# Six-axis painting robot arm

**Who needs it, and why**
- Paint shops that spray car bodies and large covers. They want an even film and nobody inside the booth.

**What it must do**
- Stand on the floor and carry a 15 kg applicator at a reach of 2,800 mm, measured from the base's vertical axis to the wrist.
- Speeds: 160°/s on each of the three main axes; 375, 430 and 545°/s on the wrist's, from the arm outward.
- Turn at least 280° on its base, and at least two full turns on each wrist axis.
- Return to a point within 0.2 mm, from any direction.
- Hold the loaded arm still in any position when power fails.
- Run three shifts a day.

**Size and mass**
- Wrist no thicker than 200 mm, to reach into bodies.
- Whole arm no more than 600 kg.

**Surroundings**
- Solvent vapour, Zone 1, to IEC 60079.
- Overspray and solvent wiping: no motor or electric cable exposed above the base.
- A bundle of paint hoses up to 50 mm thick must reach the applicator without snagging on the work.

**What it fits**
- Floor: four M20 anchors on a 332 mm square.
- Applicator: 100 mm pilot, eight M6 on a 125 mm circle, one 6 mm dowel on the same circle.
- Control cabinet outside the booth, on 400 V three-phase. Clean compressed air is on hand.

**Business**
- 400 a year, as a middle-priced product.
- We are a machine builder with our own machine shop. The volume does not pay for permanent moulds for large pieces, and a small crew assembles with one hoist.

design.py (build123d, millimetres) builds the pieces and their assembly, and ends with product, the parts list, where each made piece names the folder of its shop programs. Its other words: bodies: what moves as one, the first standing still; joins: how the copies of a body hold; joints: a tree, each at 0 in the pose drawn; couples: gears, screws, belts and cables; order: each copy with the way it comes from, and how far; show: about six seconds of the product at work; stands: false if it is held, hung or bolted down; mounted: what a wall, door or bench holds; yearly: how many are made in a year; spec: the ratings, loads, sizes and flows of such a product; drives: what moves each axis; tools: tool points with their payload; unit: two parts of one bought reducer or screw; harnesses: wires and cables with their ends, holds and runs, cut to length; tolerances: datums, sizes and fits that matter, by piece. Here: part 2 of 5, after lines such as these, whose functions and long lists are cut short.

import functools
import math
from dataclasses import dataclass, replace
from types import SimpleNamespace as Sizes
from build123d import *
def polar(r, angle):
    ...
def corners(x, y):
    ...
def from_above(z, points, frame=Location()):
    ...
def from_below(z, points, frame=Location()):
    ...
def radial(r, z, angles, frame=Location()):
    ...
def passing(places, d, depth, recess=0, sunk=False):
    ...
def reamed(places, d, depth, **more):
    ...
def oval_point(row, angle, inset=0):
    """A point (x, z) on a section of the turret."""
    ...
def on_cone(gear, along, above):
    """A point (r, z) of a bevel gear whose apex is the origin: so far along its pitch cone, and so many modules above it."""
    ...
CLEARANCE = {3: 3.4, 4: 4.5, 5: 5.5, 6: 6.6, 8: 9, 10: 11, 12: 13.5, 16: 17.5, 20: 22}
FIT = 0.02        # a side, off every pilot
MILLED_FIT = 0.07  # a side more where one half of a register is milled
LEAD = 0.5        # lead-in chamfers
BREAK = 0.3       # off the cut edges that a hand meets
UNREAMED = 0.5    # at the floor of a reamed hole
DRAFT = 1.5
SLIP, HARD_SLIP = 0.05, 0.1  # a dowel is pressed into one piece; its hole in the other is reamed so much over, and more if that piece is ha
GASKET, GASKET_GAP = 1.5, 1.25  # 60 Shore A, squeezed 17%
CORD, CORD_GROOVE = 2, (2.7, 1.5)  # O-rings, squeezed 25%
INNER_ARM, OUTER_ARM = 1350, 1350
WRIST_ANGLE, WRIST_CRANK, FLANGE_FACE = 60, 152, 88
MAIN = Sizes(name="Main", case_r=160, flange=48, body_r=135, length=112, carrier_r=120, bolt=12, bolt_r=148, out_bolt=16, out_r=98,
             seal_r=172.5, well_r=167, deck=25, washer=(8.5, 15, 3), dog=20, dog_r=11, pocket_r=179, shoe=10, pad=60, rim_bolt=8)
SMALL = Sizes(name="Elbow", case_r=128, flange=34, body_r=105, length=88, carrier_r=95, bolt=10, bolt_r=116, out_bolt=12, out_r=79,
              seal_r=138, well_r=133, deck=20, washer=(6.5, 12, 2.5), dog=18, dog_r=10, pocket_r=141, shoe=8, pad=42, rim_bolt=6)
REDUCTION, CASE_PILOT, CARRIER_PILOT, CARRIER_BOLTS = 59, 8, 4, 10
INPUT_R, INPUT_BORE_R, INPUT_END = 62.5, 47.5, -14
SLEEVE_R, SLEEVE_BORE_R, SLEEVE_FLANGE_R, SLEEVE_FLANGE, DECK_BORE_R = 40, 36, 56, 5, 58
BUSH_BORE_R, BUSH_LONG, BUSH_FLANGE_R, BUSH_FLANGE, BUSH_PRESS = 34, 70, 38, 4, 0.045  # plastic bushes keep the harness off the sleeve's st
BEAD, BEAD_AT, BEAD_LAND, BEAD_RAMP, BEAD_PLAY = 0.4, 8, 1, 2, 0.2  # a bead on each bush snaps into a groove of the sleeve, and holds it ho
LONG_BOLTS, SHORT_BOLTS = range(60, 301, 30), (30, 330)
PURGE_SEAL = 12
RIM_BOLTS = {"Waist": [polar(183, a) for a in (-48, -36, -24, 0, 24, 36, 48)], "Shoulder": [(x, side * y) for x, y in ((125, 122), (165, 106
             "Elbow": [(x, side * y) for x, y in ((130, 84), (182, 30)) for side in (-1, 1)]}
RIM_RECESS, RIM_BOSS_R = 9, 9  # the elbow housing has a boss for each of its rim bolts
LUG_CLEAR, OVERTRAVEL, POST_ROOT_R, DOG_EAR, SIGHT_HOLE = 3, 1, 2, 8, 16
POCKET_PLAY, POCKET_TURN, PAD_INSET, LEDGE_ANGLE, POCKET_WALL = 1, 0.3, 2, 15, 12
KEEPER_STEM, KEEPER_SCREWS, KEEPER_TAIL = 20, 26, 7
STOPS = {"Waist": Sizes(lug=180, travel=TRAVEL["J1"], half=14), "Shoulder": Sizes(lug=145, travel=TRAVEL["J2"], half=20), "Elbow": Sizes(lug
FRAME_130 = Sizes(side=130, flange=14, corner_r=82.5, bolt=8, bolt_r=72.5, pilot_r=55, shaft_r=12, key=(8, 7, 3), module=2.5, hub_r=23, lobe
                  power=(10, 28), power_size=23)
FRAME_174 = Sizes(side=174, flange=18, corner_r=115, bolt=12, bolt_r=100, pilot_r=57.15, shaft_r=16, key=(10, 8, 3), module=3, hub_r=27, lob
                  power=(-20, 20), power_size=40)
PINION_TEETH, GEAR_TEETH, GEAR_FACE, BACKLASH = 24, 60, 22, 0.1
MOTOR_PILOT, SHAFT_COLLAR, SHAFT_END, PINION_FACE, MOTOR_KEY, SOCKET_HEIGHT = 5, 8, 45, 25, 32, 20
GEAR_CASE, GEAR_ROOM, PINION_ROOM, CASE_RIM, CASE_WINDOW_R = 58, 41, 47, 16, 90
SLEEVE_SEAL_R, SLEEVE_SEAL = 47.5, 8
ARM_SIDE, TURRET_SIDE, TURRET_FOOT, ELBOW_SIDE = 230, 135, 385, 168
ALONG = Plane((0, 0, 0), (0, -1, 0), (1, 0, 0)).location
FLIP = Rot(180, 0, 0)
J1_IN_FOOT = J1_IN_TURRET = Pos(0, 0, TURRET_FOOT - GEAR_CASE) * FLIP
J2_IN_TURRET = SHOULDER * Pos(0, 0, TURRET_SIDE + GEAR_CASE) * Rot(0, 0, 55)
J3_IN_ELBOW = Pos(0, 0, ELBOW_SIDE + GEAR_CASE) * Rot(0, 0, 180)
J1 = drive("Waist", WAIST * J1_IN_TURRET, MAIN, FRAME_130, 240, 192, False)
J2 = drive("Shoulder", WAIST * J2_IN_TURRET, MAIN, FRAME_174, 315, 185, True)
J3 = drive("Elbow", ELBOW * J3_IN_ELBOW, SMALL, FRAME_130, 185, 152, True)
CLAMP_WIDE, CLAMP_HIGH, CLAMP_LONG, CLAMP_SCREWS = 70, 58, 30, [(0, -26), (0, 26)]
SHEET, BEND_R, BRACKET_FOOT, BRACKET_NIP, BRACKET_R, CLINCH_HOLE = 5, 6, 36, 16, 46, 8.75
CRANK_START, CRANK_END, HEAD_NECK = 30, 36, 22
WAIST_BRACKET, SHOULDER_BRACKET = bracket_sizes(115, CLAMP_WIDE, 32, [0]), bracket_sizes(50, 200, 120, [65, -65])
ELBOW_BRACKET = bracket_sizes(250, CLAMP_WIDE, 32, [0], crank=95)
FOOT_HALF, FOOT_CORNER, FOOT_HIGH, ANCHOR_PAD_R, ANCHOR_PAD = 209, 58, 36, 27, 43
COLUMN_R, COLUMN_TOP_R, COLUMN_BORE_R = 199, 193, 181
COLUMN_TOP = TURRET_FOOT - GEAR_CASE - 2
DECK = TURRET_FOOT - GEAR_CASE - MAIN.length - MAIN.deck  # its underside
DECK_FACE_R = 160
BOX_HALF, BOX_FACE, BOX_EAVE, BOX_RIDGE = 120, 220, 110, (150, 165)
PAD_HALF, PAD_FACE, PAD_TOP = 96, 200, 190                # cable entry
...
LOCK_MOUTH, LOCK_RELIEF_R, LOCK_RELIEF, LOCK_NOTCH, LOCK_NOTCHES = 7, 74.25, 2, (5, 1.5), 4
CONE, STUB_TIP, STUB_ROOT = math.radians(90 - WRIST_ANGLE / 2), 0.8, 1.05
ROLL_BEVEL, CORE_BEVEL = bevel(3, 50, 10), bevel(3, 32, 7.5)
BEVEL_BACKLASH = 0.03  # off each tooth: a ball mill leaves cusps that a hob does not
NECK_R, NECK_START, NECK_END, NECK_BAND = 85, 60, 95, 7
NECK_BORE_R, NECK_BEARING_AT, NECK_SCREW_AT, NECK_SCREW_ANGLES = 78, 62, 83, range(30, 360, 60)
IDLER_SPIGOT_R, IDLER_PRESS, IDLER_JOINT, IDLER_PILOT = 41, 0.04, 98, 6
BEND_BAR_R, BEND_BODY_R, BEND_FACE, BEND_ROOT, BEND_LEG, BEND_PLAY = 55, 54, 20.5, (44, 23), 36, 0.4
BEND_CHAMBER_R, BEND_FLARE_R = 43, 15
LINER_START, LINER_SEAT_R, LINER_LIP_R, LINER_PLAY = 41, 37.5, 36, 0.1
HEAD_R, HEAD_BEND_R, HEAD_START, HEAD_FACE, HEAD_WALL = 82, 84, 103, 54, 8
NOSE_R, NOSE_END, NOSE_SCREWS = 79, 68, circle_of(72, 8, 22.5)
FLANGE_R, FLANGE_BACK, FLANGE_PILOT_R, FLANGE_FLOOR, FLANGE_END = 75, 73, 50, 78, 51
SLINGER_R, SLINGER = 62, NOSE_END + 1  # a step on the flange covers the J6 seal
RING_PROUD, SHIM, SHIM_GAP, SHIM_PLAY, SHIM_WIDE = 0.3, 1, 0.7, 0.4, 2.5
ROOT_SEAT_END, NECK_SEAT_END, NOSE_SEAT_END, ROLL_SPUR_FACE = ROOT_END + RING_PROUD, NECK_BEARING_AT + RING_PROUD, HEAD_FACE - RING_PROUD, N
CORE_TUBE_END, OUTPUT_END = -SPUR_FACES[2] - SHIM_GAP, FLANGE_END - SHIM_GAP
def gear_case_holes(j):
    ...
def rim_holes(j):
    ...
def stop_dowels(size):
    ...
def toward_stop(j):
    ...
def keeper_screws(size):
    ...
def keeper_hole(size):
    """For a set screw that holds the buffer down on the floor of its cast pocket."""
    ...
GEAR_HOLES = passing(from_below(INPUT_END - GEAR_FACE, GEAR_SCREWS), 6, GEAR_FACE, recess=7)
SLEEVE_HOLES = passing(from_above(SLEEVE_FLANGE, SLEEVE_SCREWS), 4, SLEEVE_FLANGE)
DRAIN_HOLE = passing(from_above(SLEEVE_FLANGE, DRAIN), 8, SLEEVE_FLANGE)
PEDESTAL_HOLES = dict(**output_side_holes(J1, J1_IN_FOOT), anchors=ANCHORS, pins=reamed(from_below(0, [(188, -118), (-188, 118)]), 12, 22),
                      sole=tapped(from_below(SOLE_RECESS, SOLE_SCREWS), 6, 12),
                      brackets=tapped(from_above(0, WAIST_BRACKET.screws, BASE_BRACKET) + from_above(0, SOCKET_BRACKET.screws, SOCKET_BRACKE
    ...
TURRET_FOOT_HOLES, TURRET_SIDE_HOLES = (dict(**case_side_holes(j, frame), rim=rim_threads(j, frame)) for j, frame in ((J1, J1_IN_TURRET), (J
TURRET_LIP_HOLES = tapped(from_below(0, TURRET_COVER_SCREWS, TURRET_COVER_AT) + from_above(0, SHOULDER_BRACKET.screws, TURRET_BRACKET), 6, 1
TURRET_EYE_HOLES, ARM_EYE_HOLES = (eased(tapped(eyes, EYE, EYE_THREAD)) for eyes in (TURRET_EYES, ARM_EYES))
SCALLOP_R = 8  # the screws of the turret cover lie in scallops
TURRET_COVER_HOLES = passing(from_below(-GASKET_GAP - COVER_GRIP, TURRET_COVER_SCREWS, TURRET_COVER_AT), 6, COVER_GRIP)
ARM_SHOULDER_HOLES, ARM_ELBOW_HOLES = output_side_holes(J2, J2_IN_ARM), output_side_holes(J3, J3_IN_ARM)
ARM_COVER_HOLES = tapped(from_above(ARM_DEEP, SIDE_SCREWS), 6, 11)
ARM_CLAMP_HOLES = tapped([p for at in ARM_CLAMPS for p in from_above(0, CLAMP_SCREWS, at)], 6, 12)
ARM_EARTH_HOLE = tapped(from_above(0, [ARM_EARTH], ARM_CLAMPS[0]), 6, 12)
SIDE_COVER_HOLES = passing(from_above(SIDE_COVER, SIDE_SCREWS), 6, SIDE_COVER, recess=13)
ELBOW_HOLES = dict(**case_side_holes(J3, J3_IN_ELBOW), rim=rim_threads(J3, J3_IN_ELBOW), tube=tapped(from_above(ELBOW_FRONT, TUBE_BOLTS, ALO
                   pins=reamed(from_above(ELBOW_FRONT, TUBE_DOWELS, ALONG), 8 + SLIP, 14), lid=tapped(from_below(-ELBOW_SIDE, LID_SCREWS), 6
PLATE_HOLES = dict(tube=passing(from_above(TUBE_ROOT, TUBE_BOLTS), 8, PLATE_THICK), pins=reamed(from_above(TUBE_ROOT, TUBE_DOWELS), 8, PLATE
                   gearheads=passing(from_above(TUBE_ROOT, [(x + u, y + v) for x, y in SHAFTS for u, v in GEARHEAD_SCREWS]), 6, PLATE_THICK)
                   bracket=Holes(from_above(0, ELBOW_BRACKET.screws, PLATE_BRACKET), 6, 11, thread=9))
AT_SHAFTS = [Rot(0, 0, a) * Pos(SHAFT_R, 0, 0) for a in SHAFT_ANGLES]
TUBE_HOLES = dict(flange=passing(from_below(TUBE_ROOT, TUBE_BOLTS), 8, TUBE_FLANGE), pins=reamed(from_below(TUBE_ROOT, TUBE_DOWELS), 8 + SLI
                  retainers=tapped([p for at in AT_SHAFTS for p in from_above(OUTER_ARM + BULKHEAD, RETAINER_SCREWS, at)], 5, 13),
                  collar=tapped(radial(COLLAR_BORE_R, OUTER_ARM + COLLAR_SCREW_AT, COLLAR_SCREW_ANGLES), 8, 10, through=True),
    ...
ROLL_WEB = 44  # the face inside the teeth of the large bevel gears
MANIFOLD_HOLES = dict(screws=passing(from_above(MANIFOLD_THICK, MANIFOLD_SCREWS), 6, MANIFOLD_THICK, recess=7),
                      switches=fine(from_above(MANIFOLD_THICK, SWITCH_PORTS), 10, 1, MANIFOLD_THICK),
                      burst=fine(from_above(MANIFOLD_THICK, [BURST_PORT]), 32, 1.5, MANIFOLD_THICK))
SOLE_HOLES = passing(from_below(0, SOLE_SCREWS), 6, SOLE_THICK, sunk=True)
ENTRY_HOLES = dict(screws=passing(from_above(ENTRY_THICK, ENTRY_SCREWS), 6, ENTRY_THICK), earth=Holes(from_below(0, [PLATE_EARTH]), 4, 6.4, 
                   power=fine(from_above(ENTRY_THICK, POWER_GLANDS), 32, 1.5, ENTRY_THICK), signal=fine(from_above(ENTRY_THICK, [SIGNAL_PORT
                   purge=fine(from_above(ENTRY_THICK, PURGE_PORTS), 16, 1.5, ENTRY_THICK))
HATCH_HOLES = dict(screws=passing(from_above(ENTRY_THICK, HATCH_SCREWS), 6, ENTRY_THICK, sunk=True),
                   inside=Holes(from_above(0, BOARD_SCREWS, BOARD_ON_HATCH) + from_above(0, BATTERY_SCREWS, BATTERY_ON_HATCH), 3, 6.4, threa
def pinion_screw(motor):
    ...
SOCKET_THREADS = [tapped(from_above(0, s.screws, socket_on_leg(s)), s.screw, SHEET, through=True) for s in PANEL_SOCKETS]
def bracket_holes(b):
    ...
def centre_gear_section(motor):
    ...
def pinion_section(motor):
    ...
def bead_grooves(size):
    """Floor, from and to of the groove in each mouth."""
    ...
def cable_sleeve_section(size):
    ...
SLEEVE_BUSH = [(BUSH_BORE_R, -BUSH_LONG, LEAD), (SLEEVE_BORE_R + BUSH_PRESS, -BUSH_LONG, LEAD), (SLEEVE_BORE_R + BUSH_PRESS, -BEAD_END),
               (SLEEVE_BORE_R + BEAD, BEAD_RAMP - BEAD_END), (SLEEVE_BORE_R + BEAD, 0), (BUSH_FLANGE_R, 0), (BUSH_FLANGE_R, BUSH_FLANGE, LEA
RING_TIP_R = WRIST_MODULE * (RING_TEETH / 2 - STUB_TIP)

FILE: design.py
RING_GEAR = [(RING_TIP_R, HUB_BACK - RING_WIDE, TOOTH_LEAD), (RING_R, HUB_BACK - RING_WIDE, LEAD), (RING_R, RING_SEAT, LEAD), (RING_PILOT_R, RING_SEAT, LEAD),
             (RING_PILOT_R, HUB_BACK - 0.5), (RING_TIP_R, HUB_BACK - 0.5)]
ROLL_TEETH = [(PASS_R, ROLL_WEB), (64.6, ROLL_WEB), ROLL_BEVEL.front, ROLL_BEVEL.tip]
CORE_TEETH = [(LINER_SEAT_R, LINER_START), (LINER_LIP_R, LINER_START), (LINER_LIP_R, BEND_LEG + 0.5), (BORE_R, BEND_LEG + 0.5), (BORE_R, 26.5), CORE_BEVEL.front, CORE_BEVEL.tip]
ROLL_TUBE = [*ROLL_TEETH, (ROLL_BEVEL.tip[0], 55, 1), (67.5, 55), (67.5, -ROOT_END - SHIM), (ROLL_BEARING[0], -ROOT_END - SHIM), (ROLL_BEARING[0], -NEST, LEAD),
             (CORE_BEARING[1], -NEST, LEAD), (CORE_BEARING[1], -CORE_SHOULDER), (PASS_R, -CORE_SHOULDER)]
CORE_TUBE = [*CORE_TEETH, (CORE_BEVEL.tip[0], 38, 1), (47.5, 38), (47.5, -CORE_SHOULDER - SHIM), (CORE_BEARING[0], -CORE_SHOULDER - SHIM), (CORE_BEARING[0], -CORE_NEST),
             (CORE_BEARING[0] - FIT, 1 - CORE_NEST), (CORE_BEARING[0] - FIT, CORE_TUBE_END, LEAD), (LINER_SEAT_R, CORE_TUBE_END, LEAD)]
SPUR_TIP_R = WRIST_MODULE * (WRIST_GEAR + 2) / 2
ROLL_SPUR = [(PASS_R, SPUR_FACES[1] - SPUR_WIDE, LEAD), (SPUR_TIP_R, SPUR_FACES[1] - SPUR_WIDE, TOOTH_LEAD), (SPUR_TIP_R, SPUR_FACES[1]), (67.5, SPUR_FACES[1]), (67.5, NEST - SHIM),
             (ROLL_BEARING[0] - FIT, NEST - SHIM), (ROLL_BEARING[0] - FIT, ROLL_SPUR_FACE),
             (CORE_BEARING[1] - FIT, ROLL_SPUR_FACE), (CORE_BEARING[1] - FIT, CORE_NEST, LEAD), (PASS_R, CORE_NEST)]
CORE_SPUR = [(LINER_LIP_R, TRACK_END, 1), (REAR_SEAL[0], TRACK_END, 1), (REAR_SEAL[0], SPUR_FACES[2] - SPUR_WIDE),
             (SPUR_TIP_R, SPUR_FACES[2] - SPUR_WIDE, TOOTH_LEAD), (SPUR_TIP_R, SPUR_FACES[2]), (48, SPUR_FACES[2]), (48, CORE_NEST),
             (CORE_BEARING[0], CORE_NEST, LEAD), (CORE_BEARING[0], SPUR_FACES[2]), (LINER_LIP_R, SPUR_FACES[2])]
NECK_BEVEL = [*ROLL_TEETH, (ROLL_BEVEL.tip[0], 54, 1), (67.5, 54), (67.5, NECK_BEARING_AT), (PASS_R, NECK_BEARING_AT)]
NECK_SHOULDER, SLEEVE_START, BAND_END = NECK_BEARING_AT + ROLL_BEARING[2], NECK_BEARING_AT - LOCK_MOUTH, NECK_END + NECK_BAND
NECK_SLEEVE = [(LOCK_R, SLEEVE_START, LEAD), (NECK_BORE_R - FIT, SLEEVE_START, 1), (NECK_BORE_R - FIT, NECK_END), (NECK_R, NECK_END), (NECK_R, BAND_END, 2),
               (NECK_SEAL[1], BAND_END, LEAD), (NECK_SEAL[1], NECK_END), (70.5, NECK_END), (70.5, NECK_SHOULDER), (ROLL_BEARING[1], NECK_SHOULDER),
               (ROLL_BEARING[1], NECK_BEARING_AT + LOCK_PROUD, LEAD), (LOCK_R, NECK_BEARING_AT + LOCK_PROUD)]
IDLER_REAR_HALF = [*CORE_TEETH, (CORE_BEVEL.tip[0], 38, 1), (47.5, 38), (47.5, NECK_BEARING_AT), (CORE_BEARING[0], NECK_BEARING_AT), (CORE_BEARING[0], NECK_SHOULDER, LEAD),
                   (IDLER_SPIGOT_R + IDLER_PRESS, NECK_SHOULDER), (IDLER_SPIGOT_R + IDLER_PRESS, IDLER_JOINT - IDLER_PILOT - 1),
                   (IDLER_SPIGOT_R - FIT, IDLER_JOINT - IDLER_PILOT), (IDLER_SPIGOT_R - FIT, IDLER_JOINT, LEAD), (LINER_SEAT_R, IDLER_JOINT, LEAD)]
IDLER_FRONT_HALF = [*CORE_TEETH, (CORE_BEVEL.tip[0], WRIST_CRANK - NECK_SHOULDER, 1.5), (IDLER_SPIGOT_R, WRIST_CRANK - NECK_SHOULDER, LEAD),
                    (IDLER_SPIGOT_R, WRIST_CRANK - IDLER_JOINT - 0.5), (LINER_SEAT_R, WRIST_CRANK - IDLER_JOINT - 0.5, LEAD)]
NOSE_SHOULDER = HEAD_FACE - NOSE_BEARING[2]
OUTPUT_BEVEL = [*CORE_TEETH, (CORE_BEVEL.tip[0], NOSE_SHOULDER - SHIM), (NOSE_BEARING[0], NOSE_SHOULDER - SHIM), (NOSE_BEARING[0], OUTPUT_END, LEAD), (LINER_SEAT_R, OUTPUT_END, LEAD)]
NOSE_RING = [(57.5, HEAD_FACE), (NOSE_R, HEAD_FACE, 1), (NOSE_R, NOSE_END, 1.5), (NOSE_SEAL[1], NOSE_END, LEAD), (NOSE_SEAL[1], NOSE_END - NOSE_SEAL[2]), (57.5, NOSE_END - NOSE_SEAL[2])]
FLANGE_LIP = FLANGE_FLOOR - 2
TOOL_FLANGE = [(LINER_SEAT_R, FLANGE_END, LEAD), (NOSE_BEARING[0], FLANGE_END, LEAD), (NOSE_BEARING[0], HEAD_FACE), (NOSE_SEAL[0], HEAD_FACE, 1), (NOSE_SEAL[0], SLINGER),
               (SLINGER_R, SLINGER), (SLINGER_R, FLANGE_BACK), (FLANGE_R, FLANGE_BACK, 1), (FLANGE_R, FLANGE_FACE, 1.5), (FLANGE_PILOT_R, FLANGE_FACE, 1), (FLANGE_PILOT_R, FLANGE_FLOOR),
               (LINER_LIP_R, FLANGE_FLOOR, LEAD), (LINER_LIP_R, FLANGE_LIP), (LINER_SEAT_R, FLANGE_LIP)]


def liner_section(end):
    """A liner is trapped between the step of its seat and the lip of the next piece."""
    return [(LINER_R, LINER_START, LEAD), (LINER_SEAT_R - LINER_PLAY, LINER_START), (LINER_SEAT_R - LINER_PLAY, end - LEAD), (LINER_R, end - LEAD, 1)]


REAR_LINER, MIDDLE_LINER, FRONT_LINER = map(liner_section, (-SPUR_FACES[2], WRIST_CRANK - LINER_START, FLANGE_LIP))
BEND_OUTSIDE = [(0, BEND_LEG), (BORE_R - BEND_PLAY, BEND_LEG, LEAD), (BORE_R - BEND_PLAY, BEND_ROOT[1]), (BEND_ROOT[0], BEND_FACE), (BEND_BODY_R, BEND_FACE),
                (BEND_BODY_R, -2 * BEND_LEG), (0, -2 * BEND_LEG)]
FLARE_ANGLE = math.degrees(math.acos((LINER_R + BEND_FLARE_R) / (BEND_CHAMBER_R + BEND_FLARE_R)))
FLARE_START, FLARE_END = (LINER_R, polar(BEND_CHAMBER_R + BEND_FLARE_R, FLARE_ANGLE)[1]), polar(BEND_CHAMBER_R, FLARE_ANGLE)


# ---------------------------------------------------------------- features

def chamfered(section):
    """The corners of a turned section, with its chamfers cut."""
    points = []
    for before, corner, after in zip([section[-1], *section], section, [*section[1:], section[0]]):
        at = Vector(*corner[:2])
        ends = [at + (Vector(*n[:2]) - at).normalized() * corner[2] for n in (before, after)] if len(corner) > 2 else [at]
        points += [(p.X, p.Y) for p in ends]
    return points


def turned(section, frame=Location(), mode=Mode.ADD):
    """Revolves a section about the frame's Z."""
    with BuildSketch(Plane(frame * Rot(90, 0, 0))) as half:
        Polygon(*chamfered(section), align=None)
    revolve(half.sketch, Axis(frame), mode=mode)


def disc(r, z0, z1, frame=Location(), mode=Mode.ADD):
    turned([(0, z0), (r, z0), (r, z1), (0, z1)], frame, mode)


def bore(r, mouth, floor, frame=Location(), lead=LEAD):
    """Cuts a seat with a lead-in at its mouth."""
    edge = [(r + lead, mouth), (r, mouth + math.copysign(lead, floor - mouth))] if lead else [(r, mouth)]
    turned([(0, mouth), *edge, (r, floor), (0, floor)], frame, Mode.SUBTRACT)


def belt(circles, inset=0):
    """The outline that a belt makes round circles (x, y, r), which are listed anticlockwise."""
    rounds = [(Vector(x, y), r - inset) for x, y, r in circles]
    with BuildSketch() as outline:
        if len(rounds) == 1:
            with Locations(rounds[0][0]):
                Circle(rounds[0][1])
        else:
            pairs = list(zip(rounds, [*rounds[1:], rounds[0]]))
            ways = [math.degrees(math.atan2((b - a).Y, (b - a).X) - math.acos((ra - rb) / (b - a).length)) for (a, ra), (b, rb) in pairs]
            with BuildLine():
                for ((a, ra), (b, rb)), arrives, leaves in zip(pairs, [ways[-1], *ways], ways):
                    CenterArc(a, ra, arrives, (leaves - arrives) % 360)
                    Line(a + Vector(polar(ra, leaves)), b + Vector(polar(rb, leaves)))
            make_face()
    return outline.sketch


def panel(wide, high, r):
    return [(x, y, r) for x, y in corners(wide / 2 - r, high / 2 - r)]


def prism(sketch, z0, z1, frame=Location(), draft=0, mode=Mode.ADD):
    """Extrudes a sketch along the frame's Z; draft narrows it toward z1."""
    face = (frame * Pos(0, 0, z0) * sketch).face()
    way = Plane(frame).z_dir * math.copysign(1, z1 - z0)
    extrude(face if face.normal_at().dot(way) > 0 else -face, abs(z1 - z0), taper=draft, mode=mode)


def face_in(shape, frame):
    """The largest face of a shape that lies in a frame's XY."""
    return max((f for f in shape.faces().filter_by(Plane(frame)) if abs(Plane(frame).to_local_coords(f.center()).Z) < 0.01), key=lambda f: f.area)


def break_edges(piece, *frames, above=-math.inf):
    """Breaks the edge round the face that lies in each frame's XY, as far as it runs above a height."""
    for frame in frames:
        chamfer([e for e in face_in(piece.part, frame).outer_wire().edges() if e.center().Z > above + BREAK], BREAK)


def drilled(*patterns):
    for h in patterns:
        wide, deep = h.recess
        full = h.thread or h.depth - UNREAMED * h.reamed
        mouth = [(wide / 2, 0), (wide / 2, -deep), (h.d / 2, -deep)] if deep else [(h.sink / 2, 0), (h.d / 2, (h.d - h.sink) / 2)] if h.sink else [(h.d / 2, 0)]
        point = [(h.drill / 2, -full), (h.drill / 2, -h.depth), (0, -h.depth - h.drill / 2 / math.tan(math.radians(h.point / 2)))] if h.depth > full else [(0, -full)]
        with BuildPart(mode=Mode.PRIVATE) as hole:
            turned([(0, 0), *mouth, (h.d / 2, -full), *point])
        add([p * hole.part for p in h.places], mode=Mode.SUBTRACT)


def half_tooth(module, teeth, r, thinner):
    """Half the angle that a 20 degree involute tooth spans at radius r, in radians."""
    involute = lambda a: math.tan(a) - a
    pitch_r, angle = module * teeth / 2, math.radians(20)
    return (math.pi * module / 2 - thinner) / (2 * pitch_r) + involute(angle) - involute(math.acos(min(pitch_r * math.cos(angle) / r, 1)))


def flank(module, teeth, inner, outer, thinner, steps=2):
    """Radii and half angles up one flank."""
    start = max(inner, module * teeth / 2 * math.cos(math.radians(20)))
    return [(r, math.degrees(half_tooth(module, teeth, r, thinner))) for r in (start + (outer - start) * k / steps for k in range(steps + 1))]


def spur_gaps(module, teeth, z0, z1, thinner=BACKLASH):
    """Cuts the gaps of a spur gear that has a tooth on X."""
    root = module * (teeth / 2 - 1.25)
    side = [(r, 180 / teeth - a) for r, a in flank(module, teeth, root, module * (teeth / 2 + 1.15), thinner)]
    with BuildSketch() as gap:
        with BuildLine():
            for s in (1, -1):
                ThreePointArc(*[polar(r, s * a) for r, a in side])
            feet = [polar(root, s * side[0][1]) for s in (1, -1)] if side[0][0] > root else []
            Polyline(polar(*side[0]), *feet, polar(side[0][0], -side[0][1]))
            Line(polar(*side[2]), polar(side[2][0], -side[2][1]))
        make_face()
    extrude([(Pos(0, 0, z0) * Rot(0, 0, (k + 0.5) * 360 / teeth) * gap.sketch).face() for k in range(teeth)], z1 - z0, dir=(0, 0, 1), mode=Mode.SUBTRACT)


def ring_teeth():
    """The outline inside the internal gear, with a gap on X."""
    side = flank(WRIST_MODULE, RING_TEETH, RING_TIP_R - 0.2, WRIST_MODULE * (RING_TEETH / 2 + 1.25), -RING_BACKLASH, 4)
    return [polar(r, 360 * k / RING_TEETH + s * a) for k in range(RING_TEETH) for s in (-1, 1) for r, a in side[::-s]]


def bevel_point(gear, along, above, side):
    """A point on the flank of the gap that lies on X."""
    teeth = gear.teeth / math.cos(CONE)
    back_r = gear.module * (teeth / 2 + above)
    half = math.pi / teeth - half_tooth(gear.module, teeth, back_r, BEVEL_BACKLASH)
    r, z = on_cone(gear, along, back_r * math.cos(half) / gear.module - teeth / 2)
    return Vector(r, side * back_r * math.sin(half) * along / gear.heel, z)


def bevel_gaps(gear):
    sections = []
    for along in (gear.toe - 1.5, gear.heel + 4):
        left, right = ([bevel_point(gear, along, above, side) for above in (-STUB_ROOT, 0, STUB_TIP + 0.1)] for side in (1, -1))
        sections.append(Face(Wire([Edge.make_three_point_arc(*left), Edge.make_line(left[2], right[2]), Edge.make_three_point_arc(*right[::-1]), Edge.make_line(right[0], left[0])])))
    with BuildPart(mode=Mode.PRIVATE) as gap:
        loft(sections, ruled=True)
    with PolarLocations(0, gear.teeth):
        add(gap.part, mode=Mode.SUBTRACT)


def keyway(r, key, z0, z1):
    """Cuts the way in a hub for a key (wide, high, proud) to DIN 6885."""
    with Locations((0, 0, z0)):
        Box(r + key[2] + 0.3, key[0], z1 - z0, align=(Align.MIN, Align.CENTER, Align.MIN), mode=Mode.SUBTRACT)


def key_at(r, key, z):
    return Pos(r + key[2] - key[1], 0, z) * Rot(0, 90, 0)


def sector(inner, outer, half):
    """A part of a ring that lies so many degrees to each side of X."""
    with BuildSketch() as outline:
        with BuildLine():
            for r, side in ((inner, -half), (outer, half)):
                CenterArc((0, 0), r, -half, 2 * half)
                Line(polar(inner, side), polar(outer, side))
        make_face()
    return outline.sketch


def lug_start(size):
    return size.flange + size.dog + LUG_CLEAR


def well(j, frame, stock=0, mode=Mode.SUBTRACT):
    """The cast hollow that takes a reducer, with the pocket for its buffer and a ledge behind each shoe."""
    s, stop = j.size, STOPS[j.name]
    mouth = s.length + s.deck if j is J1 else ARM_DEEP - frame.position.Z
    with BuildPart(mode=Mode.PRIVATE) as hollow:
        disc(s.well_r, 2 - stock, s.length - CARRIER_PILOT)
        prism(sector(s.bolt_r + s.dog_r + LUG_CLEAR, s.pocket_r, stop.half + LEDGE_ANGLE), lug_start(s), s.length, toward_stop(j), mode=Mode.SUBTRACT)
        prism(sector(s.body_r + POCKET_PLAY, s.pocket_r, stop.half + POCKET_TURN), lug_start(s), mouth + stock, toward_stop(j))
    add(frame * hollow.part, mode=mode)
    disc(s.carrier_r - stock, s.length / 2, s.length - stock, frame, mode)
    disc(DECK_BORE_R - 2 * stock, s.length / 2, s.length + s.deck + 8, frame, mode)


def output_seats(j, frame):
    """The seats for a reducer's carrier and for the purge seal round its case."""
    s = j.size
    well(j, frame)
    bore(s.carrier_r + MILLED_FIT, s.length - CARRIER_PILOT, s.length, frame)
    bore(s.seal_r, 2, 2 + PURGE_SEAL, frame)


# ---------------------------------------------------------------- pedestal

def pedestal_skin(stock=0):
    with BuildPart() as skin:
        prism(belt(panel(2 * FOOT_HALF, 2 * FOOT_HALF, FOOT_CORNER), -stock * math.tan(math.radians(2))), -stock, FOOT_HIGH, draft=2)
        fillet(skin.edges().group_by(Axis.Z)[-1], 4)
        turned([(0, 1), (COLUMN_R, 1), (COLUMN_TOP_R, COLUMN_TOP + stock), (0, COLUMN_TOP + stock)])
        for place in ANCHORS.places:
            turned([(0, -10), (ANCHOR_PAD_R + 1, -10), (ANCHOR_PAD_R, 0), (0, 0)], place)
        # The box for the purge switches, under a sloping roof
        face = BOX_FACE + stock / 2
        loft([Face(Wire.make_polygon([(-half, -100, z), (-half, -y, z), (half, -y, z), (half, -100, z)])) for half, y, z in
              ((BOX_HALF + 3, face + 0.75 * stock, -stock), (BOX_HALF, face, BOX_EAVE - 0.4 * stock), (BOX_HALF - 2, *BOX_RIDGE))], ruled=True)
        # The pad for the cable entry
        loft([Face(Wire.make_polygon([(100, -half, z), (x, -half, z), (x, half, z), (100, half, z)])) for half, x, z in
              ((PAD_HALF + 4, PAD_FACE + 0.95 * stock, FOOT_HIGH - 6), (PAD_HALF, PAD_FACE + 0.2 * stock, PAD_TOP))], ruled=True)
        # The seat of the hatch is let into the column
        loft([Face(Wire.make_polygon([(-half, 100, z), (half, 100, z), (half, y, z), (-half, y, z)])) for half, y, z in
              ((HATCH_HALF + 4, HATCH_FACE + 1.25 * stock, FOOT_HIGH - 6), (HATCH_HALF, HATCH_FACE + 0.5 * stock, PAD_TOP))], ruled=True)
        if not stock:
            with Locations((0, HATCH_FACE, FOOT_HIGH)):
                Box(2 * HATCH_HALF, COLUMN_R, PAD_TOP - FOOT_HIGH, align=(Align.CENTER, Align.MIN, Align.MIN), mode=Mode.SUBTRACT)
    return skin.part


def pedestal_room(stock=0):
    with BuildPart() as room:
        turned([(0, -stock - 1), (COLUMN_BORE_R, -stock - 1), (COLUMN_BORE_R, DECK + 4, 6), (DECK_FACE_R + 4, DECK + 4), (DECK_FACE_R - stock, DECK - stock), (0, DECK - stock)])
        split(bisect_by=Plane(HATCH_PAD).offset(-HATCH_LAND), keep=Keep.BOTTOM)
        prism(belt(panel(*HATCH_WINDOW)), 20, -30, HATCH_PAD)
        prism(belt(panel(*MANIFOLD_WINDOW), -8), -18, -110, BOX_AT)
        prism(belt(panel(*MANIFOLD_WINDOW)), 2 * stock, -20, BOX_AT)
        prism(belt(panel(*ENTRY_WINDOW)), 2 * stock, -36, PAD_AT)
    return room.part


def seat_sides(pedestal, seat):
    """The edges to the left and right of a seat, where it stands proud of the column."""
    return [e for e in face_in(pedestal, seat).edges() if abs(e.center().X) > 1 and e.center().Z > FOOT_HIGH + 1]

def make_pedestal():
    with BuildPart() as pedestal:
        add(pedestal_skin())
        break_edges(pedestal, Location(), Pos(0, 0, COLUMN_TOP))
        break_edges(pedestal, PAD_AT, above=FOOT_HIGH)
        for seat in (BOX_AT, HATCH_PAD):
            chamfer(seat_sides(pedestal.part, seat), BREAK)
        add(pedestal_room(), mode=Mode.SUBTRACT)
        output_seats(J1, J1_IN_FOOT)
        bore(SOLE_R + 1, 0, SOLE_RECESS)
        drilled(*PEDESTAL_HOLES.values())
    return pedestal.part


def flat_piece(outline, thick, windows=(), screws=(), screw=6):
    """A plate or gasket with its windows and clearance holes."""
    with BuildPart() as plate:
        with BuildSketch():
            add(outline)
            for window in windows:
                add(window, mode=Mode.SUBTRACT)
            if screws:
                with Locations(*screws):
                    Circle(CLEARANCE[screw] / 2, mode=Mode.SUBTRACT)
        extrude(amount=thick)
    return plate.part


def make_sole_plate():
    with BuildPart() as plate:
        disc(SOLE_R, 0, SOLE_THICK)
        drilled(SOLE_HOLES)
    return plate.part


def make_sole_gasket():
    return flat_piece(belt([(0, 0, SOLE_R)]), GASKET, [belt([(0, 0, COLUMN_BORE_R)])], SOLE_SCREWS)


def entry_blank():
    return flat_piece(belt(panel(*ENTRY)), ENTRY_THICK, [belt([(*AIR_PORT, 8.25)])])


def make_entry_plate():
    with BuildPart() as plate:
        add(entry_blank())
        drilled(*ENTRY_HOLES.values())
    return plate.part


def make_entry_gasket():
    return flat_piece(belt(panel(*ENTRY)), GASKET, [belt(panel(*ENTRY_WINDOW))], ENTRY_SCREWS)


def make_purge_manifold():
    with BuildPart() as manifold:
        prism(belt(panel(*MANIFOLD)), 0, MANIFOLD_THICK)
        chamfer(manifold.edges().group_by(Axis.Z)[-1], 2)
        drilled(*MANIFOLD_HOLES.values())
    return manifold.part


def make_manifold_gasket():
    return flat_piece(belt(panel(*MANIFOLD)), GASKET, [belt(panel(*MANIFOLD_WINDOW))], MANIFOLD_SCREWS)


def leg_outline(b, start=0):
    """The corners (y, z) of a bracket's leg."""
    stations = [(0, b.wide, b.leg)]
    if b.crank:
        stations = [(0, b.wide, CRANK_START), (b.crank, CRANK_END, b.leg - CLAMP_WIDE), (b.crank, CRANK_END, b.leg)]
    if b.head:
        stations = [(0, b.wide, HEAD_NECK), (0, b.head, CRANK_START), (0, b.head, b.leg)]
    return [(y + side * wide / 2, z) for side in (1, -1) for y, wide, z in [(0, b.wide, start), *stations][::side]]


def angle_bracket(b, *patterns, windows=()):
    """The foot lies on Z = 0 and points along X; the back of the leg is X = 0."""
    root = BEND_R + SHEET + 1
    with BuildPart() as bracket:
        with BuildSketch(Plane.XZ) as side:
            Polygon((0, 0), (BRACKET_FOOT, 0), (BRACKET_FOOT, SHEET), (SHEET, SHEET), (SHEET, root), (0, root), align=None)
            fillet(side.vertices().sort_by_distance((SHEET, SHEET, 0))[0], BEND_R)
            fillet(side.vertices().sort_by_distance((0, 0, 0))[0], BEND_R + SHEET)
        extrude(amount=b.wide / 2, both=True)
        chamfer(bracket.edges().filter_by(Axis.Z).group_by(Axis.X)[-1], BRACKET_NIP)
        with BuildSketch(Plane.YZ) as leg:
            Polygon(*leg_outline(b, root), align=None)
            fillet(leg.vertices().group_by(Axis.Y)[-1], BEND_R)
            for window in windows:
                add(window, mode=Mode.SUBTRACT)
        extrude(amount=SHEET)
        drilled(*bracket_holes(b), *patterns)
    return bracket.part


def make_waist_bracket():
    return angle_bracket(WAIST_BRACKET)


def make_shoulder_bracket():
    return angle_bracket(SHOULDER_BRACKET)


def make_elbow_bracket():
    return angle_bracket(ELBOW_BRACKET)


def socket_windows():
    return [Pos(s.y, SOCKET_DROP) * belt(panel(*s.cut)) for s in PANEL_SOCKETS]


def make_socket_bracket():
    return angle_bracket(SOCKET_BRACKET, *SOCKET_THREADS, windows=socket_windows())


def make_service_hatch():
    with BuildPart() as hatch:
        prism(belt(panel(*HATCH)), 0, ENTRY_THICK)
        drilled(*HATCH_HOLES.values())
    return hatch.part


def make_hatch_gasket():
    return flat_piece(belt(panel(*HATCH)), GASKET, [belt(panel(*HATCH_WINDOW))], HATCH_SCREWS)


def make_encoder_board():  # feeds the encoders and backs them up
    with BuildPart() as board:
        with BuildSketch():
            Rectangle(*BOARD)
            with Locations(*BOARD_SCREWS):
                Circle(1.6, mode=Mode.SUBTRACT)
        extrude(amount=BOARD_THICK)
    return board.part


# ---------------------------------------------------------------- main drives

def sealed_register(r, deep, frame):
    """Takes a pilot, with an O-ring at its mouth."""
    bore(r + CORD_GROOVE[0], 0, -CORD_GROOVE[1], frame, lead=0)
    bore(r + MILLED_FIT, -CORD_GROOVE[1], -deep, frame, lead=0.3)


def gear_case(j):
    with BuildPart() as case:
        prism(belt(j.outline), -GEAR_CASE, 0)
        chamfer(case.edges().group_by(Axis.Z)[0] + case.edges().group_by(Axis.Z)[-1], 1)
        sealed_register(j.size.body_r, CASE_PILOT + 1, Location())
        bore(j.size.body_r - 4, 0, -GEAR_ROOM, lead=0)
        bore(SLEEVE_SEAL_R, -GEAR_ROOM, -GEAR_ROOM - SLEEVE_SEAL)
        bore(SLEEVE_R + 1.5, -GEAR_CASE, -GEAR_ROOM)
        sealed_register(j.motor.pilot_r, MOTOR_PILOT + 1, Pos(j.offset, 0, -GEAR_CASE) * FLIP)
        bore(pinion_room_r(j), -GEAR_CASE, PINION_ROOM - GEAR_CASE, Pos(j.offset, 0), lead=0)
        drilled(*gear_case_holes(j).values())
        if j.name in RIM_BOLTS:
            drilled(rim_holes(j))
    return case.part


def pinion_room_r(j):
    return j.motor.module * (PINION_TEETH / 2 + 2)


def make_waist_gear_case():
    return gear_case(J1)


def make_shoulder_gear_case():
    return gear_case(J2)


def make_elbow_gear_case():
    return gear_case(J3)


def centre_gear(motor):
    with BuildPart() as gear:
        turned(centre_gear_section(motor))
        spur_gaps(motor.module, GEAR_TEETH, INPUT_END - GEAR_FACE, INPUT_END)
        drilled(GEAR_HOLES)
    return gear.part


def pinion(motor):
    with BuildPart() as gear:
        turned(pinion_section(motor))
        spur_gaps(motor.module, PINION_TEETH, SHAFT_END - PINION_FACE, SHAFT_END)
        keyway(motor.shaft_r, motor.key, SHAFT_COLLAR, SHAFT_END)
        drilled(pinion_screw(motor))
    return gear.part


def make_centre_gear():
    return centre_gear(FRAME_130)


def make_shoulder_gear():
    return centre_gear(FRAME_174)


def make_motor_pinion():
    return pinion(FRAME_130)


def make_shoulder_pinion():
    return pinion(FRAME_174)


def round_piece(section, *patterns):
    with BuildPart() as piece:
        turned(section)
        drilled(*patterns)
    return piece.part


def ring_section(inner, outer, wide):
    return [(inner, 0), (outer, 0), (outer, wide), (inner, wide)]


def dog_outline(size):
    with BuildSketch() as outline:
        SlotArc(Edge.make_circle(size.bolt_r, start_angle=-SHORT_BOLTS[0], end_angle=SHORT_BOLTS[0]), 2 * size.dog_r)
    return outline.sketch


def dog_holes(size):
    return dict(bolts=passing(from_above(DOG_EAR, [polar(size.bolt_r, a) for a in SHORT_BOLTS]), size.bolt, DOG_EAR), dowels=reamed(from_below(0, stop_dowels(size)), 10 + HARD_SLIP, 13))


def dog_top(size):
    return size.length - CARRIER_PILOT - LUG_CLEAR - size.flange


def dog_steps(j):
    """The steps that leave the post and the ears. Each frame lies in a step's inside corner, with X along it; the metal is cut away to the given side."""
    s, stop = j.size, STOPS[j.name]
    return [(Rot(0, 0, side * angle) * Pos(s.bolt_r, -side * back, level), side)
            for angle, back, level in ((180 - stop.travel - OVERTRAVEL - stop.half, 0, s.dog), (SHORT_BOLTS[0], s.bolt, DOG_EAR)) for side in (1, -1)]


def stop_dog(j):
    s, big = j.size, 160
    with BuildPart() as dog:
        prism(dog_outline(s), 0, dog_top(s))
        for corner, side in dog_steps(j):
            prism(belt(panel(big, big, POST_ROOT_R)), -big / 2, big / 2, corner * Pos(0, side * big / 2, big / 2) * Rot(0, 90, 0), mode=Mode.SUBTRACT)
        drilled(*dog_holes(s).values())
    return dog.part


def shoe_sizes(size):
    """Wide and high."""
    return size.pocket_r - size.body_r - 3 * POCKET_PLAY, size.length + size.deck - lug_start(size) - POCKET_PLAY


def shoe_places(j):
    """The middle of the lower edge of each shoe's back, with Z toward its face."""
    s = j.size
    middle = s.pocket_r - POCKET_PLAY - shoe_sizes(s)[0] / 2
    return [Rot(0, 0, side * STOPS[j.name].half) * Plane((middle, -side * s.shoe, 0), (-side, 0, 0), (0, side, 0)).location for side in (1, -1)]


def buffer_outline(j):
    half = shoe_sizes(j.size)[0] / 2 - PAD_INSET
    inner, outer = ((shoe_places(j)[0] * Pos(x, 0)).position for x in (half, -half))
    return [(inner.X, -inner.Y), (outer.X, -outer.Y), (outer.length, 0), (outer.X, outer.Y), (inner.X, inner.Y), (inner.length, 0)]


def buffer(j):
    with BuildPart() as pad:
        with BuildSketch():
            Polygon(*buffer_outline(j), align=None)
        extrude(amount=j.size.pad)
    return pad.part


def buffer_shoe(size):
    with BuildPart() as shoe:
        with BuildSketch():
            RectangleRounded(*shoe_sizes(size), 1, align=(Align.CENTER, Align.MIN))
        extrude(amount=size.shoe)
    return shoe.part


def keeper_blank(j):
    s = j.size
    neck, tail = s.body_r + 2 * POCKET_PLAY, keeper_screws(s)[0][0] - KEEPER_TAIL
    with BuildSketch() as outline:
        add(sector(neck, s.pocket_r - POCKET_PLAY, STOPS[j.name].half))
        with Locations((tail, 0)):
            Rectangle(s.bolt_r - tail, KEEPER_STEM, align=(Align.MIN, Align.CENTER))
        fillet(outline.vertices(), 3)
    return flat_piece(outline.sketch, SHEET, screws=keeper_screws(s))


def keeper(j):
    with BuildPart() as plate:
        add(keeper_blank(j))
        drilled(keeper_hole(j.size))
    return plate.part


def cable_sleeve(size):
    with BuildPart() as sleeve:
        turned(cable_sleeve_section(size))
        for groove in bead_grooves(size):
            disc(*groove, mode=Mode.SUBTRACT)
        drilled(SLEEVE_HOLES, DRAIN_HOLE)
    return sleeve.part


def make_main_cable_sleeve():
    return cable_sleeve(MAIN)


def make_elbow_cable_sleeve():
    return cable_sleeve(SMALL)


def make_sleeve_bush():
    with BuildPart() as bush:
        turned(SLEEVE_BUSH)
        turned(ring_section(SLEEVE_BORE_R + BUSH_PRESS, BUSH_FLANGE_R, -BEAD_AT), mode=Mode.SUBTRACT)
    return bush.part


def make_waist_stop_dog():
    return stop_dog(J1)


def make_shoulder_stop_dog():
    return stop_dog(J2)


def make_elbow_stop_dog():
    return stop_dog(J3)


def make_waist_buffer():
    return buffer(J1)


def make_shoulder_buffer():
    return buffer(J2)


def make_elbow_buffer():
    return buffer(J3)


def make_main_buffer_shoe():
    return buffer_shoe(MAIN)


def make_elbow_buffer_shoe():
    return buffer_shoe(SMALL)


def make_waist_keeper():
    return keeper(J1)


def make_shoulder_keeper():
    return keeper(J2)


def make_elbow_keeper():
    return keeper(J3)


# ---------------------------------------------------------------- turret

def oval(row, inset=0):
    with BuildSketch() as section:
        with BuildLine():
            Spline(*[oval_point(row, k * 22.5 - 90, inset) for k in range(16)], periodic=True)
        make_face()
    return section.sketch


def lofted(rows, inset=0):
    loft([(Plane.XZ.offset(-row[0]) * oval(row, inset)).face() for row in rows])


@functools.cache
def turret_shell(inset=0):
    """The egg that turret and cover share."""
    rows = [(row[0] - inset * share, *row[1:]) for row, share in zip(TURRET_ROWS, (0, 0, 0, 0, 0.2, 0.2, 0.2, 0.3, 0.7, 1))]
    with BuildPart() as shell:
        lofted(rows, inset)
    return shell.part


def between(y0, y1, z0=0):
    """Keeps what lies between two planes across Y, above z0."""
    with Locations((0, y0, z0)):
        Box(1000, y1 - y0, 1000, align=(Align.CENTER, Align.MIN, Align.MIN), mode=Mode.INTERSECT)


def turret_skin(stock=0, broken=False):
    with BuildPart() as skin:
        lofted([(TURRET_NECK[0][0] - 6, *TURRET_NECK[0][1:]), TURRET_NECK[1]])
        if broken:
            between(-TURRET_SIDE, 0)
            break_edges(skin, J2_IN_TURRET * Pos(0, 0, -GEAR_CASE))
        add(turret_shell())
        disc(DRUM_R, TURRET_FOOT, DRUM_TOP, Rot(0, 0, -90))
        between(-DRUM_R - 1, TURRET_SEAM + stock)
        with BuildSketch(Plane.YZ):  # the ledge under the shoulder drive
            side, ledge = -TURRET_SIDE - stock, TURRET_FOOT + TURRET_FLOOR
            Polygon((side, ledge + stock), (side, 1000), (side - 100, 1000), (side - 100, ledge), align=None)
        extrude(amount=500, both=True, mode=Mode.SUBTRACT)
    return skin.part


def turret_opening():
    with BuildSketch() as opening:
        add(oval(COVER_ROW, TURRET_RIM))
        split(bisect_by=Plane.ZX.offset(TURRET_WEB))
    return opening.sketch


def turret_room(beyond=1):
    with BuildPart() as room:
        add(turret_shell(TURRET_WALL))
        between(TURRET_ROWS[0][0] + TURRET_WALL, TURRET_SEAM)
        lofted(TURRET_NECK, TURRET_WALL)
        disc(DRUM_R - TURRET_WALL, TURRET_FOOT, DRUM_TOP, Rot(0, 0, -90))
        between(TURRET_CHEEK - TURRET_SIDE, TURRET_SEAM - TURRET_LIP, TURRET_FOOT + TURRET_FLOOR)
        prism(belt(J1.window), beyond - GEAR_CASE, -GEAR_CASE - TURRET_FLOOR - 1, J1_IN_TURRET)
        prism(belt(J2.window), beyond - GEAR_CASE, -GEAR_CASE - TURRET_CHEEK - 1, J2_IN_TURRET)
        prism(turret_opening(), -beyond, TURRET_LIP + 1, TURRET_COVER_AT)
        for eye in TURRET_EYES:
            turned([(0, -EYE_BOSS), (EYE_BOSS_R + 3, -EYE_BOSS), (EYE_SEAT_R + 8, -TURRET_WALL), (EYE_SEAT_R + 8, EYE_BOSS), (0, EYE_BOSS)], eye, Mode.SUBTRACT)
    return room.part


def eye_seats():
    for eye in TURRET_EYES:
        disc(EYE_SEAT_R, 0, EYE_BOSS, eye, Mode.SUBTRACT)


def eye_rims(turret):
    """Where the seats of the lifting eyes meet the crown."""
    walls = [f for f in turret.faces().filter_by(GeomType.CYLINDER) if f.center().Z > DRUM_TOP]
    return [e for wall in walls for e in wall.edges().filter_by(GeomType.BSPLINE)]


def ledge_rim(turret):
    return face_in(turret, Pos(0, 0, TURRET_FOOT + TURRET_FLOOR)).edges().filter_by(GeomType.CIRCLE)


def make_turret():
    with BuildPart() as turret:
        add(turret_skin(broken=True))
        break_edges(turret, Pos(0, 0, TURRET_FOOT), TURRET_COVER_AT)
        eye_seats()
        chamfer([*eye_rims(turret.part), *ledge_rim(turret.part)], BREAK)
        add(turret_room(), mode=Mode.SUBTRACT)
        drilled(*TURRET_FOOT_HOLES.values(), *TURRET_SIDE_HOLES.values(), TURRET_LIP_HOLES, TURRET_EYE_HOLES)
    return turret.part


def turret_cover_skin(stock=0):
    with BuildPart() as skin:
        add(turret_shell())
        between(TURRET_SEAM + GASKET_GAP - stock, 1000)
        for screw, angle in zip(TURRET_COVER_SCREWS, COVER_SCREW_ANGLES):
            scallop = belt([(*screw, SCALLOP_R), (*oval_point(COVER_ROW, angle, -10), SCALLOP_R)])
            prism(scallop, -GASKET_GAP - COVER_GRIP, -140, TURRET_COVER_AT, -1.1, Mode.SUBTRACT)
    return skin.part


def turret_cover_room():
    with BuildPart() as room:
        add(turret_shell(COVER_WALL))
        between(TURRET_SEAM - 10, 1000)
        for x, z in TURRET_COVER_SCREWS:
            disc(COVER_BOSS_R, 20, -250, TURRET_COVER_AT * Pos(x, z), Mode.SUBTRACT)
    return room.part


def make_turret_cover():
    with BuildPart() as cover:
        add(turret_cover_skin())
        add(turret_cover_room(), mode=Mode.SUBTRACT)
        drilled(TURRET_COVER_HOLES)
    return cover.part


def make_turret_gasket():
    return flat_piece(oval(COVER_ROW, 1), GASKET, [oval(COVER_ROW, TURRET_RIM - 4)], TURRET_COVER_SCREWS)


# ---------------------------------------------------------------- inner arm

ARM_ENDS = ((J2, J2_IN_ARM), (J3, J3_IN_ARM))


def inner_arm_skin(stock=0):
    with BuildPart() as skin:
        prism(belt(ARM_OUTLINE, -stock * math.tan(math.radians(DRAFT))), ARM_DEEP + stock, 0, draft=DRAFT)
        fillet(skin.edges().group_by(Axis.Z)[0], ARM_EDGE)
        for j, frame in ARM_ENDS:
            r, top = j.outline[0][2], ARM_EDGE - frame.position.Z
            turned([(0, 2 - stock), (r - stock / 40, 2 - stock), (r + top / 40, top), (0, top)], frame)
    return skin.part


def inner_arm_room(stock=0, beyond=1):
    with BuildPart() as room:
        prism(belt(ARM_OUTLINE, ARM_WALL), ARM_DEEP - ARM_WALL, ARM_WALL, draft=DRAFT)
        fillet(room.edges().group_by(Axis.Z)[0] + room.edges().group_by(Axis.Z)[-1], 6)
        for x, y in SIDE_SCREWS:
            turned([(0, -ARM_BOSS), (8, -ARM_BOSS), (8.5, 0), (0, 0)], Pos(x, y, ARM_DEEP), Mode.SUBTRACT)
        for eye in ARM_EYES:  # each boss runs up to the roof, through which it is fed
            prism(belt([(0, 0, EYE_BOSS_R), (-ARM_DEEP / 2, 0, EYE_BOSS_R + 2)]), -EYE_BOSS, 0, eye, mode=Mode.SUBTRACT)
        # The shoulder's cup goes on up to the roof, so that floor and roof share its moment
        rim = J2_IN_ARM.position.Z + MAIN.length + MAIN.deck - 3
        turned([(0, 0), (MAIN.well_r + 12, 0), (MAIN.well_r + 12, rim), (MAIN.well_r + 8, ARM_DEEP), (0, ARM_DEEP)], mode=Mode.SUBTRACT)
        prism(sector(MAIN.well_r, MAIN.pocket_r + POCKET_WALL, STOPS[J2.name].half + LEDGE_ANGLE / 2), 0, ARM_DEEP, toward_stop(J2), mode=Mode.SUBTRACT)
        for window in ARM_WINDOWS:
            prism(belt(window), rim, ARM_DEEP + beyond)
        # Beside the cable way its wall ends blunt, in a half round from deck to roof
        arch = (ARM_DEEP - ARM_WALL - rim) / 2
        for side in (-1, 1):
            end = radial(MAIN.well_r, rim + arch, [side * CUP_END])[0]
            prism(belt([(0, -side * k * arch, arch) for k in (1, 4)]), -arch, arch, end)
        for (j, frame), wall in zip(ARM_ENDS, (10, 22)):
            s = j.size
            top = s.length + s.deck
            turned([(0, 0), (s.well_r + wall, 0), (s.well_r + wall, top - 3, 4), (s.carrier_r + 3, top - 3), (s.carrier_r - stock, top + stock), (0, top + stock)], frame, Mode.SUBTRACT)
        for at in ARM_CLAMPS:
            prism(belt([(x, y, 9) for x, y in (CLAMP_SCREWS[0], ARM_EARTH)]), stock, -ARM_PAD_HIGH, at, mode=Mode.SUBTRACT)
    return room.part


def make_inner_arm():
    with BuildPart() as arm:
        add(inner_arm_skin())
        break_edges(arm, Pos(0, 0, ARM_DEEP), *[frame * Pos(0, 0, 2) for _, frame in ARM_ENDS])
        add(inner_arm_room(), mode=Mode.SUBTRACT)
        for j, frame in ARM_ENDS:
            output_seats(j, frame)
        drilled(*ARM_SHOULDER_HOLES.values(), *ARM_ELBOW_HOLES.values(), ARM_COVER_HOLES, ARM_CLAMP_HOLES, ARM_EARTH_HOLE, ARM_EYE_HOLES)
    return arm.part


def side_cover_room():
    with BuildPart() as room:
        prism(belt(ARM_OUTLINE, SIDE_COVER_RIM), -3, SIDE_COVER - COVER_WALL, draft=3)
        fillet(room.edges().group_by(Axis.Z)[-1], SIDE_COVER_EDGE - COVER_WALL)
        for x, y, r in SIDE_COVER_DISCS:
            turned([(0, 0), (r - 3, 0), (r - 4 - SIDE_COVER_RISE, SIDE_COVER_RISE + 1), (0, SIDE_COVER_RISE + 1)], Pos(x, y, SIDE_COVER - COVER_WALL - 1))
        with Locations(*[(x, y, -6) for x, y in SIDE_SCREWS]):
            Cone(*SIDE_BOSS, SIDE_COVER + 6, align=(Align.CENTER, Align.CENTER, Align.MIN), mode=Mode.SUBTRACT)
    return room.part


def side_cover_skin(stock=0):
    with BuildPart() as cover:
        prism(belt(ARM_OUTLINE, -stock * math.tan(math.radians(3))), -stock, SIDE_COVER, draft=3)
        fillet(cover.edges().group_by(Axis.Z)[-1], SIDE_COVER_EDGE)
        for x, y, r in SIDE_COVER_DISCS:
            turned([(0, 0), (r, 0), (r - SIDE_COVER_RISE, SIDE_COVER_RISE), (0, SIDE_COVER_RISE)], Pos(x, y, SIDE_COVER))
    return cover.part


def make_side_cover():
    with BuildPart() as cover:
        add(side_cover_skin())
        break_edges(cover, Location())
        add(side_cover_room(), mode=Mode.SUBTRACT)
        drilled(SIDE_COVER_HOLES)
        for mouth in SIDE_COVER_HOLES.places:
            bore(SIDE_COVER_HOLES.recess[0] / 2, 0, -2 * SIDE_MOUTH, mouth, SIDE_MOUTH)
    return cover.part


def make_side_gasket():
    return flat_piece(belt(ARM_OUTLINE, 1), GASKET, [belt(ARM_OUTLINE, ARM_LAND)], SIDE_SCREWS)


# ---------------------------------------------------------------- elbow and outer arm

def elbow_body(inset, front):
    """The rounded case with crowned sides."""
    high, side = ELBOW_CORNER
    with BuildPart() as body:
        for way in (1, -1):
            prism(belt(ELBOW_OUTLINE, inset), 0, way * (ELBOW_CROWN + 10), draft=DRAFT)
        with BuildSketch(Plane.YZ):
            with BuildLine():
                for way in (1, -1):
                    ThreePointArc((-high, way * (side - inset)), (0, way * (ELBOW_CROWN - inset)), (high, way * (side - inset)))
                    Line((way * high, side - inset), (way * high, inset - side))
            make_face()
        extrude(amount=300, both=True, mode=Mode.INTERSECT)
        split(bisect_by=Plane.YZ.offset(front), keep=Keep.BOTTOM)
        fillet([e for e in body.edges() if abs(e.center().Z) > side - inset - 5 and e.center().X < front - 1], ELBOW_EDGE - inset)
    return body.part


def elbow_skin(stock=0):
    with BuildPart() as skin:
        add(elbow_body(0, ELBOW_FRONT + 2 * stock))
        prism(belt(J3.outline), stock - GEAR_CASE, -GEAR_CASE - 26, J3_IN_ELBOW, draft=-2)
        prism(belt(LID_OUTLINE), -ELBOW_SIDE - stock, 26 - ELBOW_SIDE, draft=-2)
    return skin.part


def elbow_room(beyond=1):
    with BuildPart() as room:
        add(elbow_body(ELBOW_WALL, ELBOW_FRONT - ELBOW_BULKHEAD))
        prism(belt(J3.outline, 12), 0, -GEAR_CASE - ELBOW_CHEEK, J3_IN_ELBOW, mode=Mode.SUBTRACT)
        for bolt in ELBOW_HOLES["rim"].places:
            turned([(0, -ELBOW_CHEEK), (RIM_BOSS_R, -ELBOW_CHEEK), (RIM_BOSS_R + 1, 0), (0, 0)], bolt, Mode.SUBTRACT)
        split(bisect_by=Plane.XY.offset(ELBOW_LIP - ELBOW_SIDE))
        prism(belt(J3.window), beyond - GEAR_CASE, -GEAR_CASE - ELBOW_CHEEK - 1, J3_IN_ELBOW)
        prism(belt(LID_OUTLINE, LID_LAND), -ELBOW_SIDE - beyond, 30 - ELBOW_SIDE)
        prism(belt(MOTOR_WINDOW), ELBOW_FRONT - ELBOW_BULKHEAD - 1, ELBOW_FRONT + beyond, ALONG)
    return room.part


def make_elbow_housing():
    with BuildPart() as housing:
        add(elbow_skin())
        break_edges(housing, Pos(0, 0, ELBOW_SIDE), Pos(0, 0, -ELBOW_SIDE))
        add(elbow_room(), mode=Mode.SUBTRACT)
        drilled(*ELBOW_HOLES.values())
    return housing.part


def make_elbow_lid():
    return flat_piece(belt(LID_OUTLINE), LID_THICK, [belt([(*VALVE_PORT, 16.25)])], LID_SCREWS)


def make_lid_gasket():
    return flat_piece(belt(LID_OUTLINE), GASKET, [belt(LID_OUTLINE, LID_LAND)], LID_SCREWS)


PLATE_BORE_R = 22

def make_motor_plate():
    with BuildPart() as plate:
        turned([(0, ELBOW_FRONT), (PLATE_R, ELBOW_FRONT, 1), (PLATE_R, TUBE_ROOT, 1), (0, TUBE_ROOT)])
        for at in SHAFTS:
            bore(GEARHEAD_PILOT_R + MILLED_FIT, ELBOW_FRONT, ELBOW_FRONT + 4, Pos(*at))
            bore(PLATE_BORE_R, ELBOW_FRONT, TUBE_ROOT, Pos(*at), lead=0)
        drilled(*PLATE_HOLES.values())
    return plate.part


def tube_skin(stock=0):
    root, seam, end = TUBE_ROOT - 2 * stock, OUTER_ARM + COLLAR_SEAM + stock, OUTER_ARM + SKIRT_END + 2 * stock
    shoulder, spigot = TUBE_ROOT + TUBE_FLANGE, SPIGOT_R + stock
    with BuildPart() as skin:
        turned([(0, root), (PLATE_R, root), (PLATE_R, shoulder + 0.6 * stock), (TUBE_FLARE_R, shoulder + 2 * stock), (TUBE_FLARE_R, shoulder + 8), (TUBE_R, TUBE_FLARE),
                (TUBE_R, seam), (spigot, seam + stock / 3), (spigot, end, 2 * LEAD), (0, end)], Rot(0, 0, 180))
        turned([(0, 110), (INLET_BOSS_R + 2.4, 110), (INLET_BOSS_R - stock / 10, INLET_TOP + stock), (0, INLET_TOP + stock)], INLET)
    return skin.part


def tube_room(stock=0, beyond=1):
    wall, mouth, floor, end = TUBE_R - TUBE_WALL, TUBE_FLARE_R - TUBE_WALL, OUTER_ARM + BULKHEAD, OUTER_ARM + SKIRT_END + beyond
    thin, back, funnel_r = TUBE_R - TUBE_THIN, floor - BULKHEAD_THICK, HOSE_WAY_R + FUNNEL
    with BuildPart() as room:
        turned([(0, TUBE_ROOT - beyond), (mouth, TUBE_ROOT - beyond), (mouth, TUBE_ROOT + TUBE_FLANGE + 8), (wall, TUBE_FLARE),
                (wall, TUBE_WAIST[0] - 20), *[(thin, z) for z in TUBE_WAIST], (wall, TUBE_WAIST[1] + 20), (wall, back, 8),
                (funnel_r + 6, back), (funnel_r + 4, floor - HOSE_WAY), (funnel_r, floor - HOSE_WAY), (HOSE_WAY_R - stock, floor - HOSE_WAY + FUNNEL + stock),
                (HOSE_WAY_R - stock, floor + stock), (SKIRT_BORE_R - stock, floor + stock), (SKIRT_BORE_R - stock, end), (0, end)], Rot(0, 0, 180))
        for at in AT_SHAFTS:
            prism(belt([(0, 0, PINION_BOSS_R), (wall - SHAFT_R, 0, PINION_BOSS_R / 2)]), floor - 1, floor - PINION_BOSS, at, mode=Mode.SUBTRACT)
        disc(INLET_BOSS_R, CONDUIT_MOUTH, INLET_TOP, INLET, Mode.SUBTRACT)
    return room.part


def make_outer_arm_tube():
    floor = OUTER_ARM + BULKHEAD
    with BuildPart() as tube:
        add(tube_skin())
        break_edges(tube, *[Pos(0, 0, z) for z in (TUBE_ROOT, TUBE_ROOT + TUBE_FLANGE, OUTER_ARM + COLLAR_SEAM)], INLET * Pos(0, 0, INLET_TOP))
        add(tube_room(), mode=Mode.SUBTRACT)
        for at in AT_SHAFTS:
            bore(PINION_BEARING_R, floor, floor - PINION_SEAT, at)
            bore(PINION_SEAL[1], floor - PINION_SEAT, floor - PINION_SEAL_SEAT, at)
            bore(PINION_WAY_R, floor, floor - PINION_BOSS, at, lead=0)
        bore(REAR_SEAL[1], floor, floor - REAR_SEAL[2])
        bore(SCREW_ROOM_R, floor, floor - SCREW_ROOM, lead=0)
        bore(INLET_R, INLET_TOP, 110, INLET)
        drilled(*TUBE_HOLES.values())
    return tube.part


CONDUIT_END = OUTER_ARM + BULKHEAD - REAR_SEAL[2] - 2
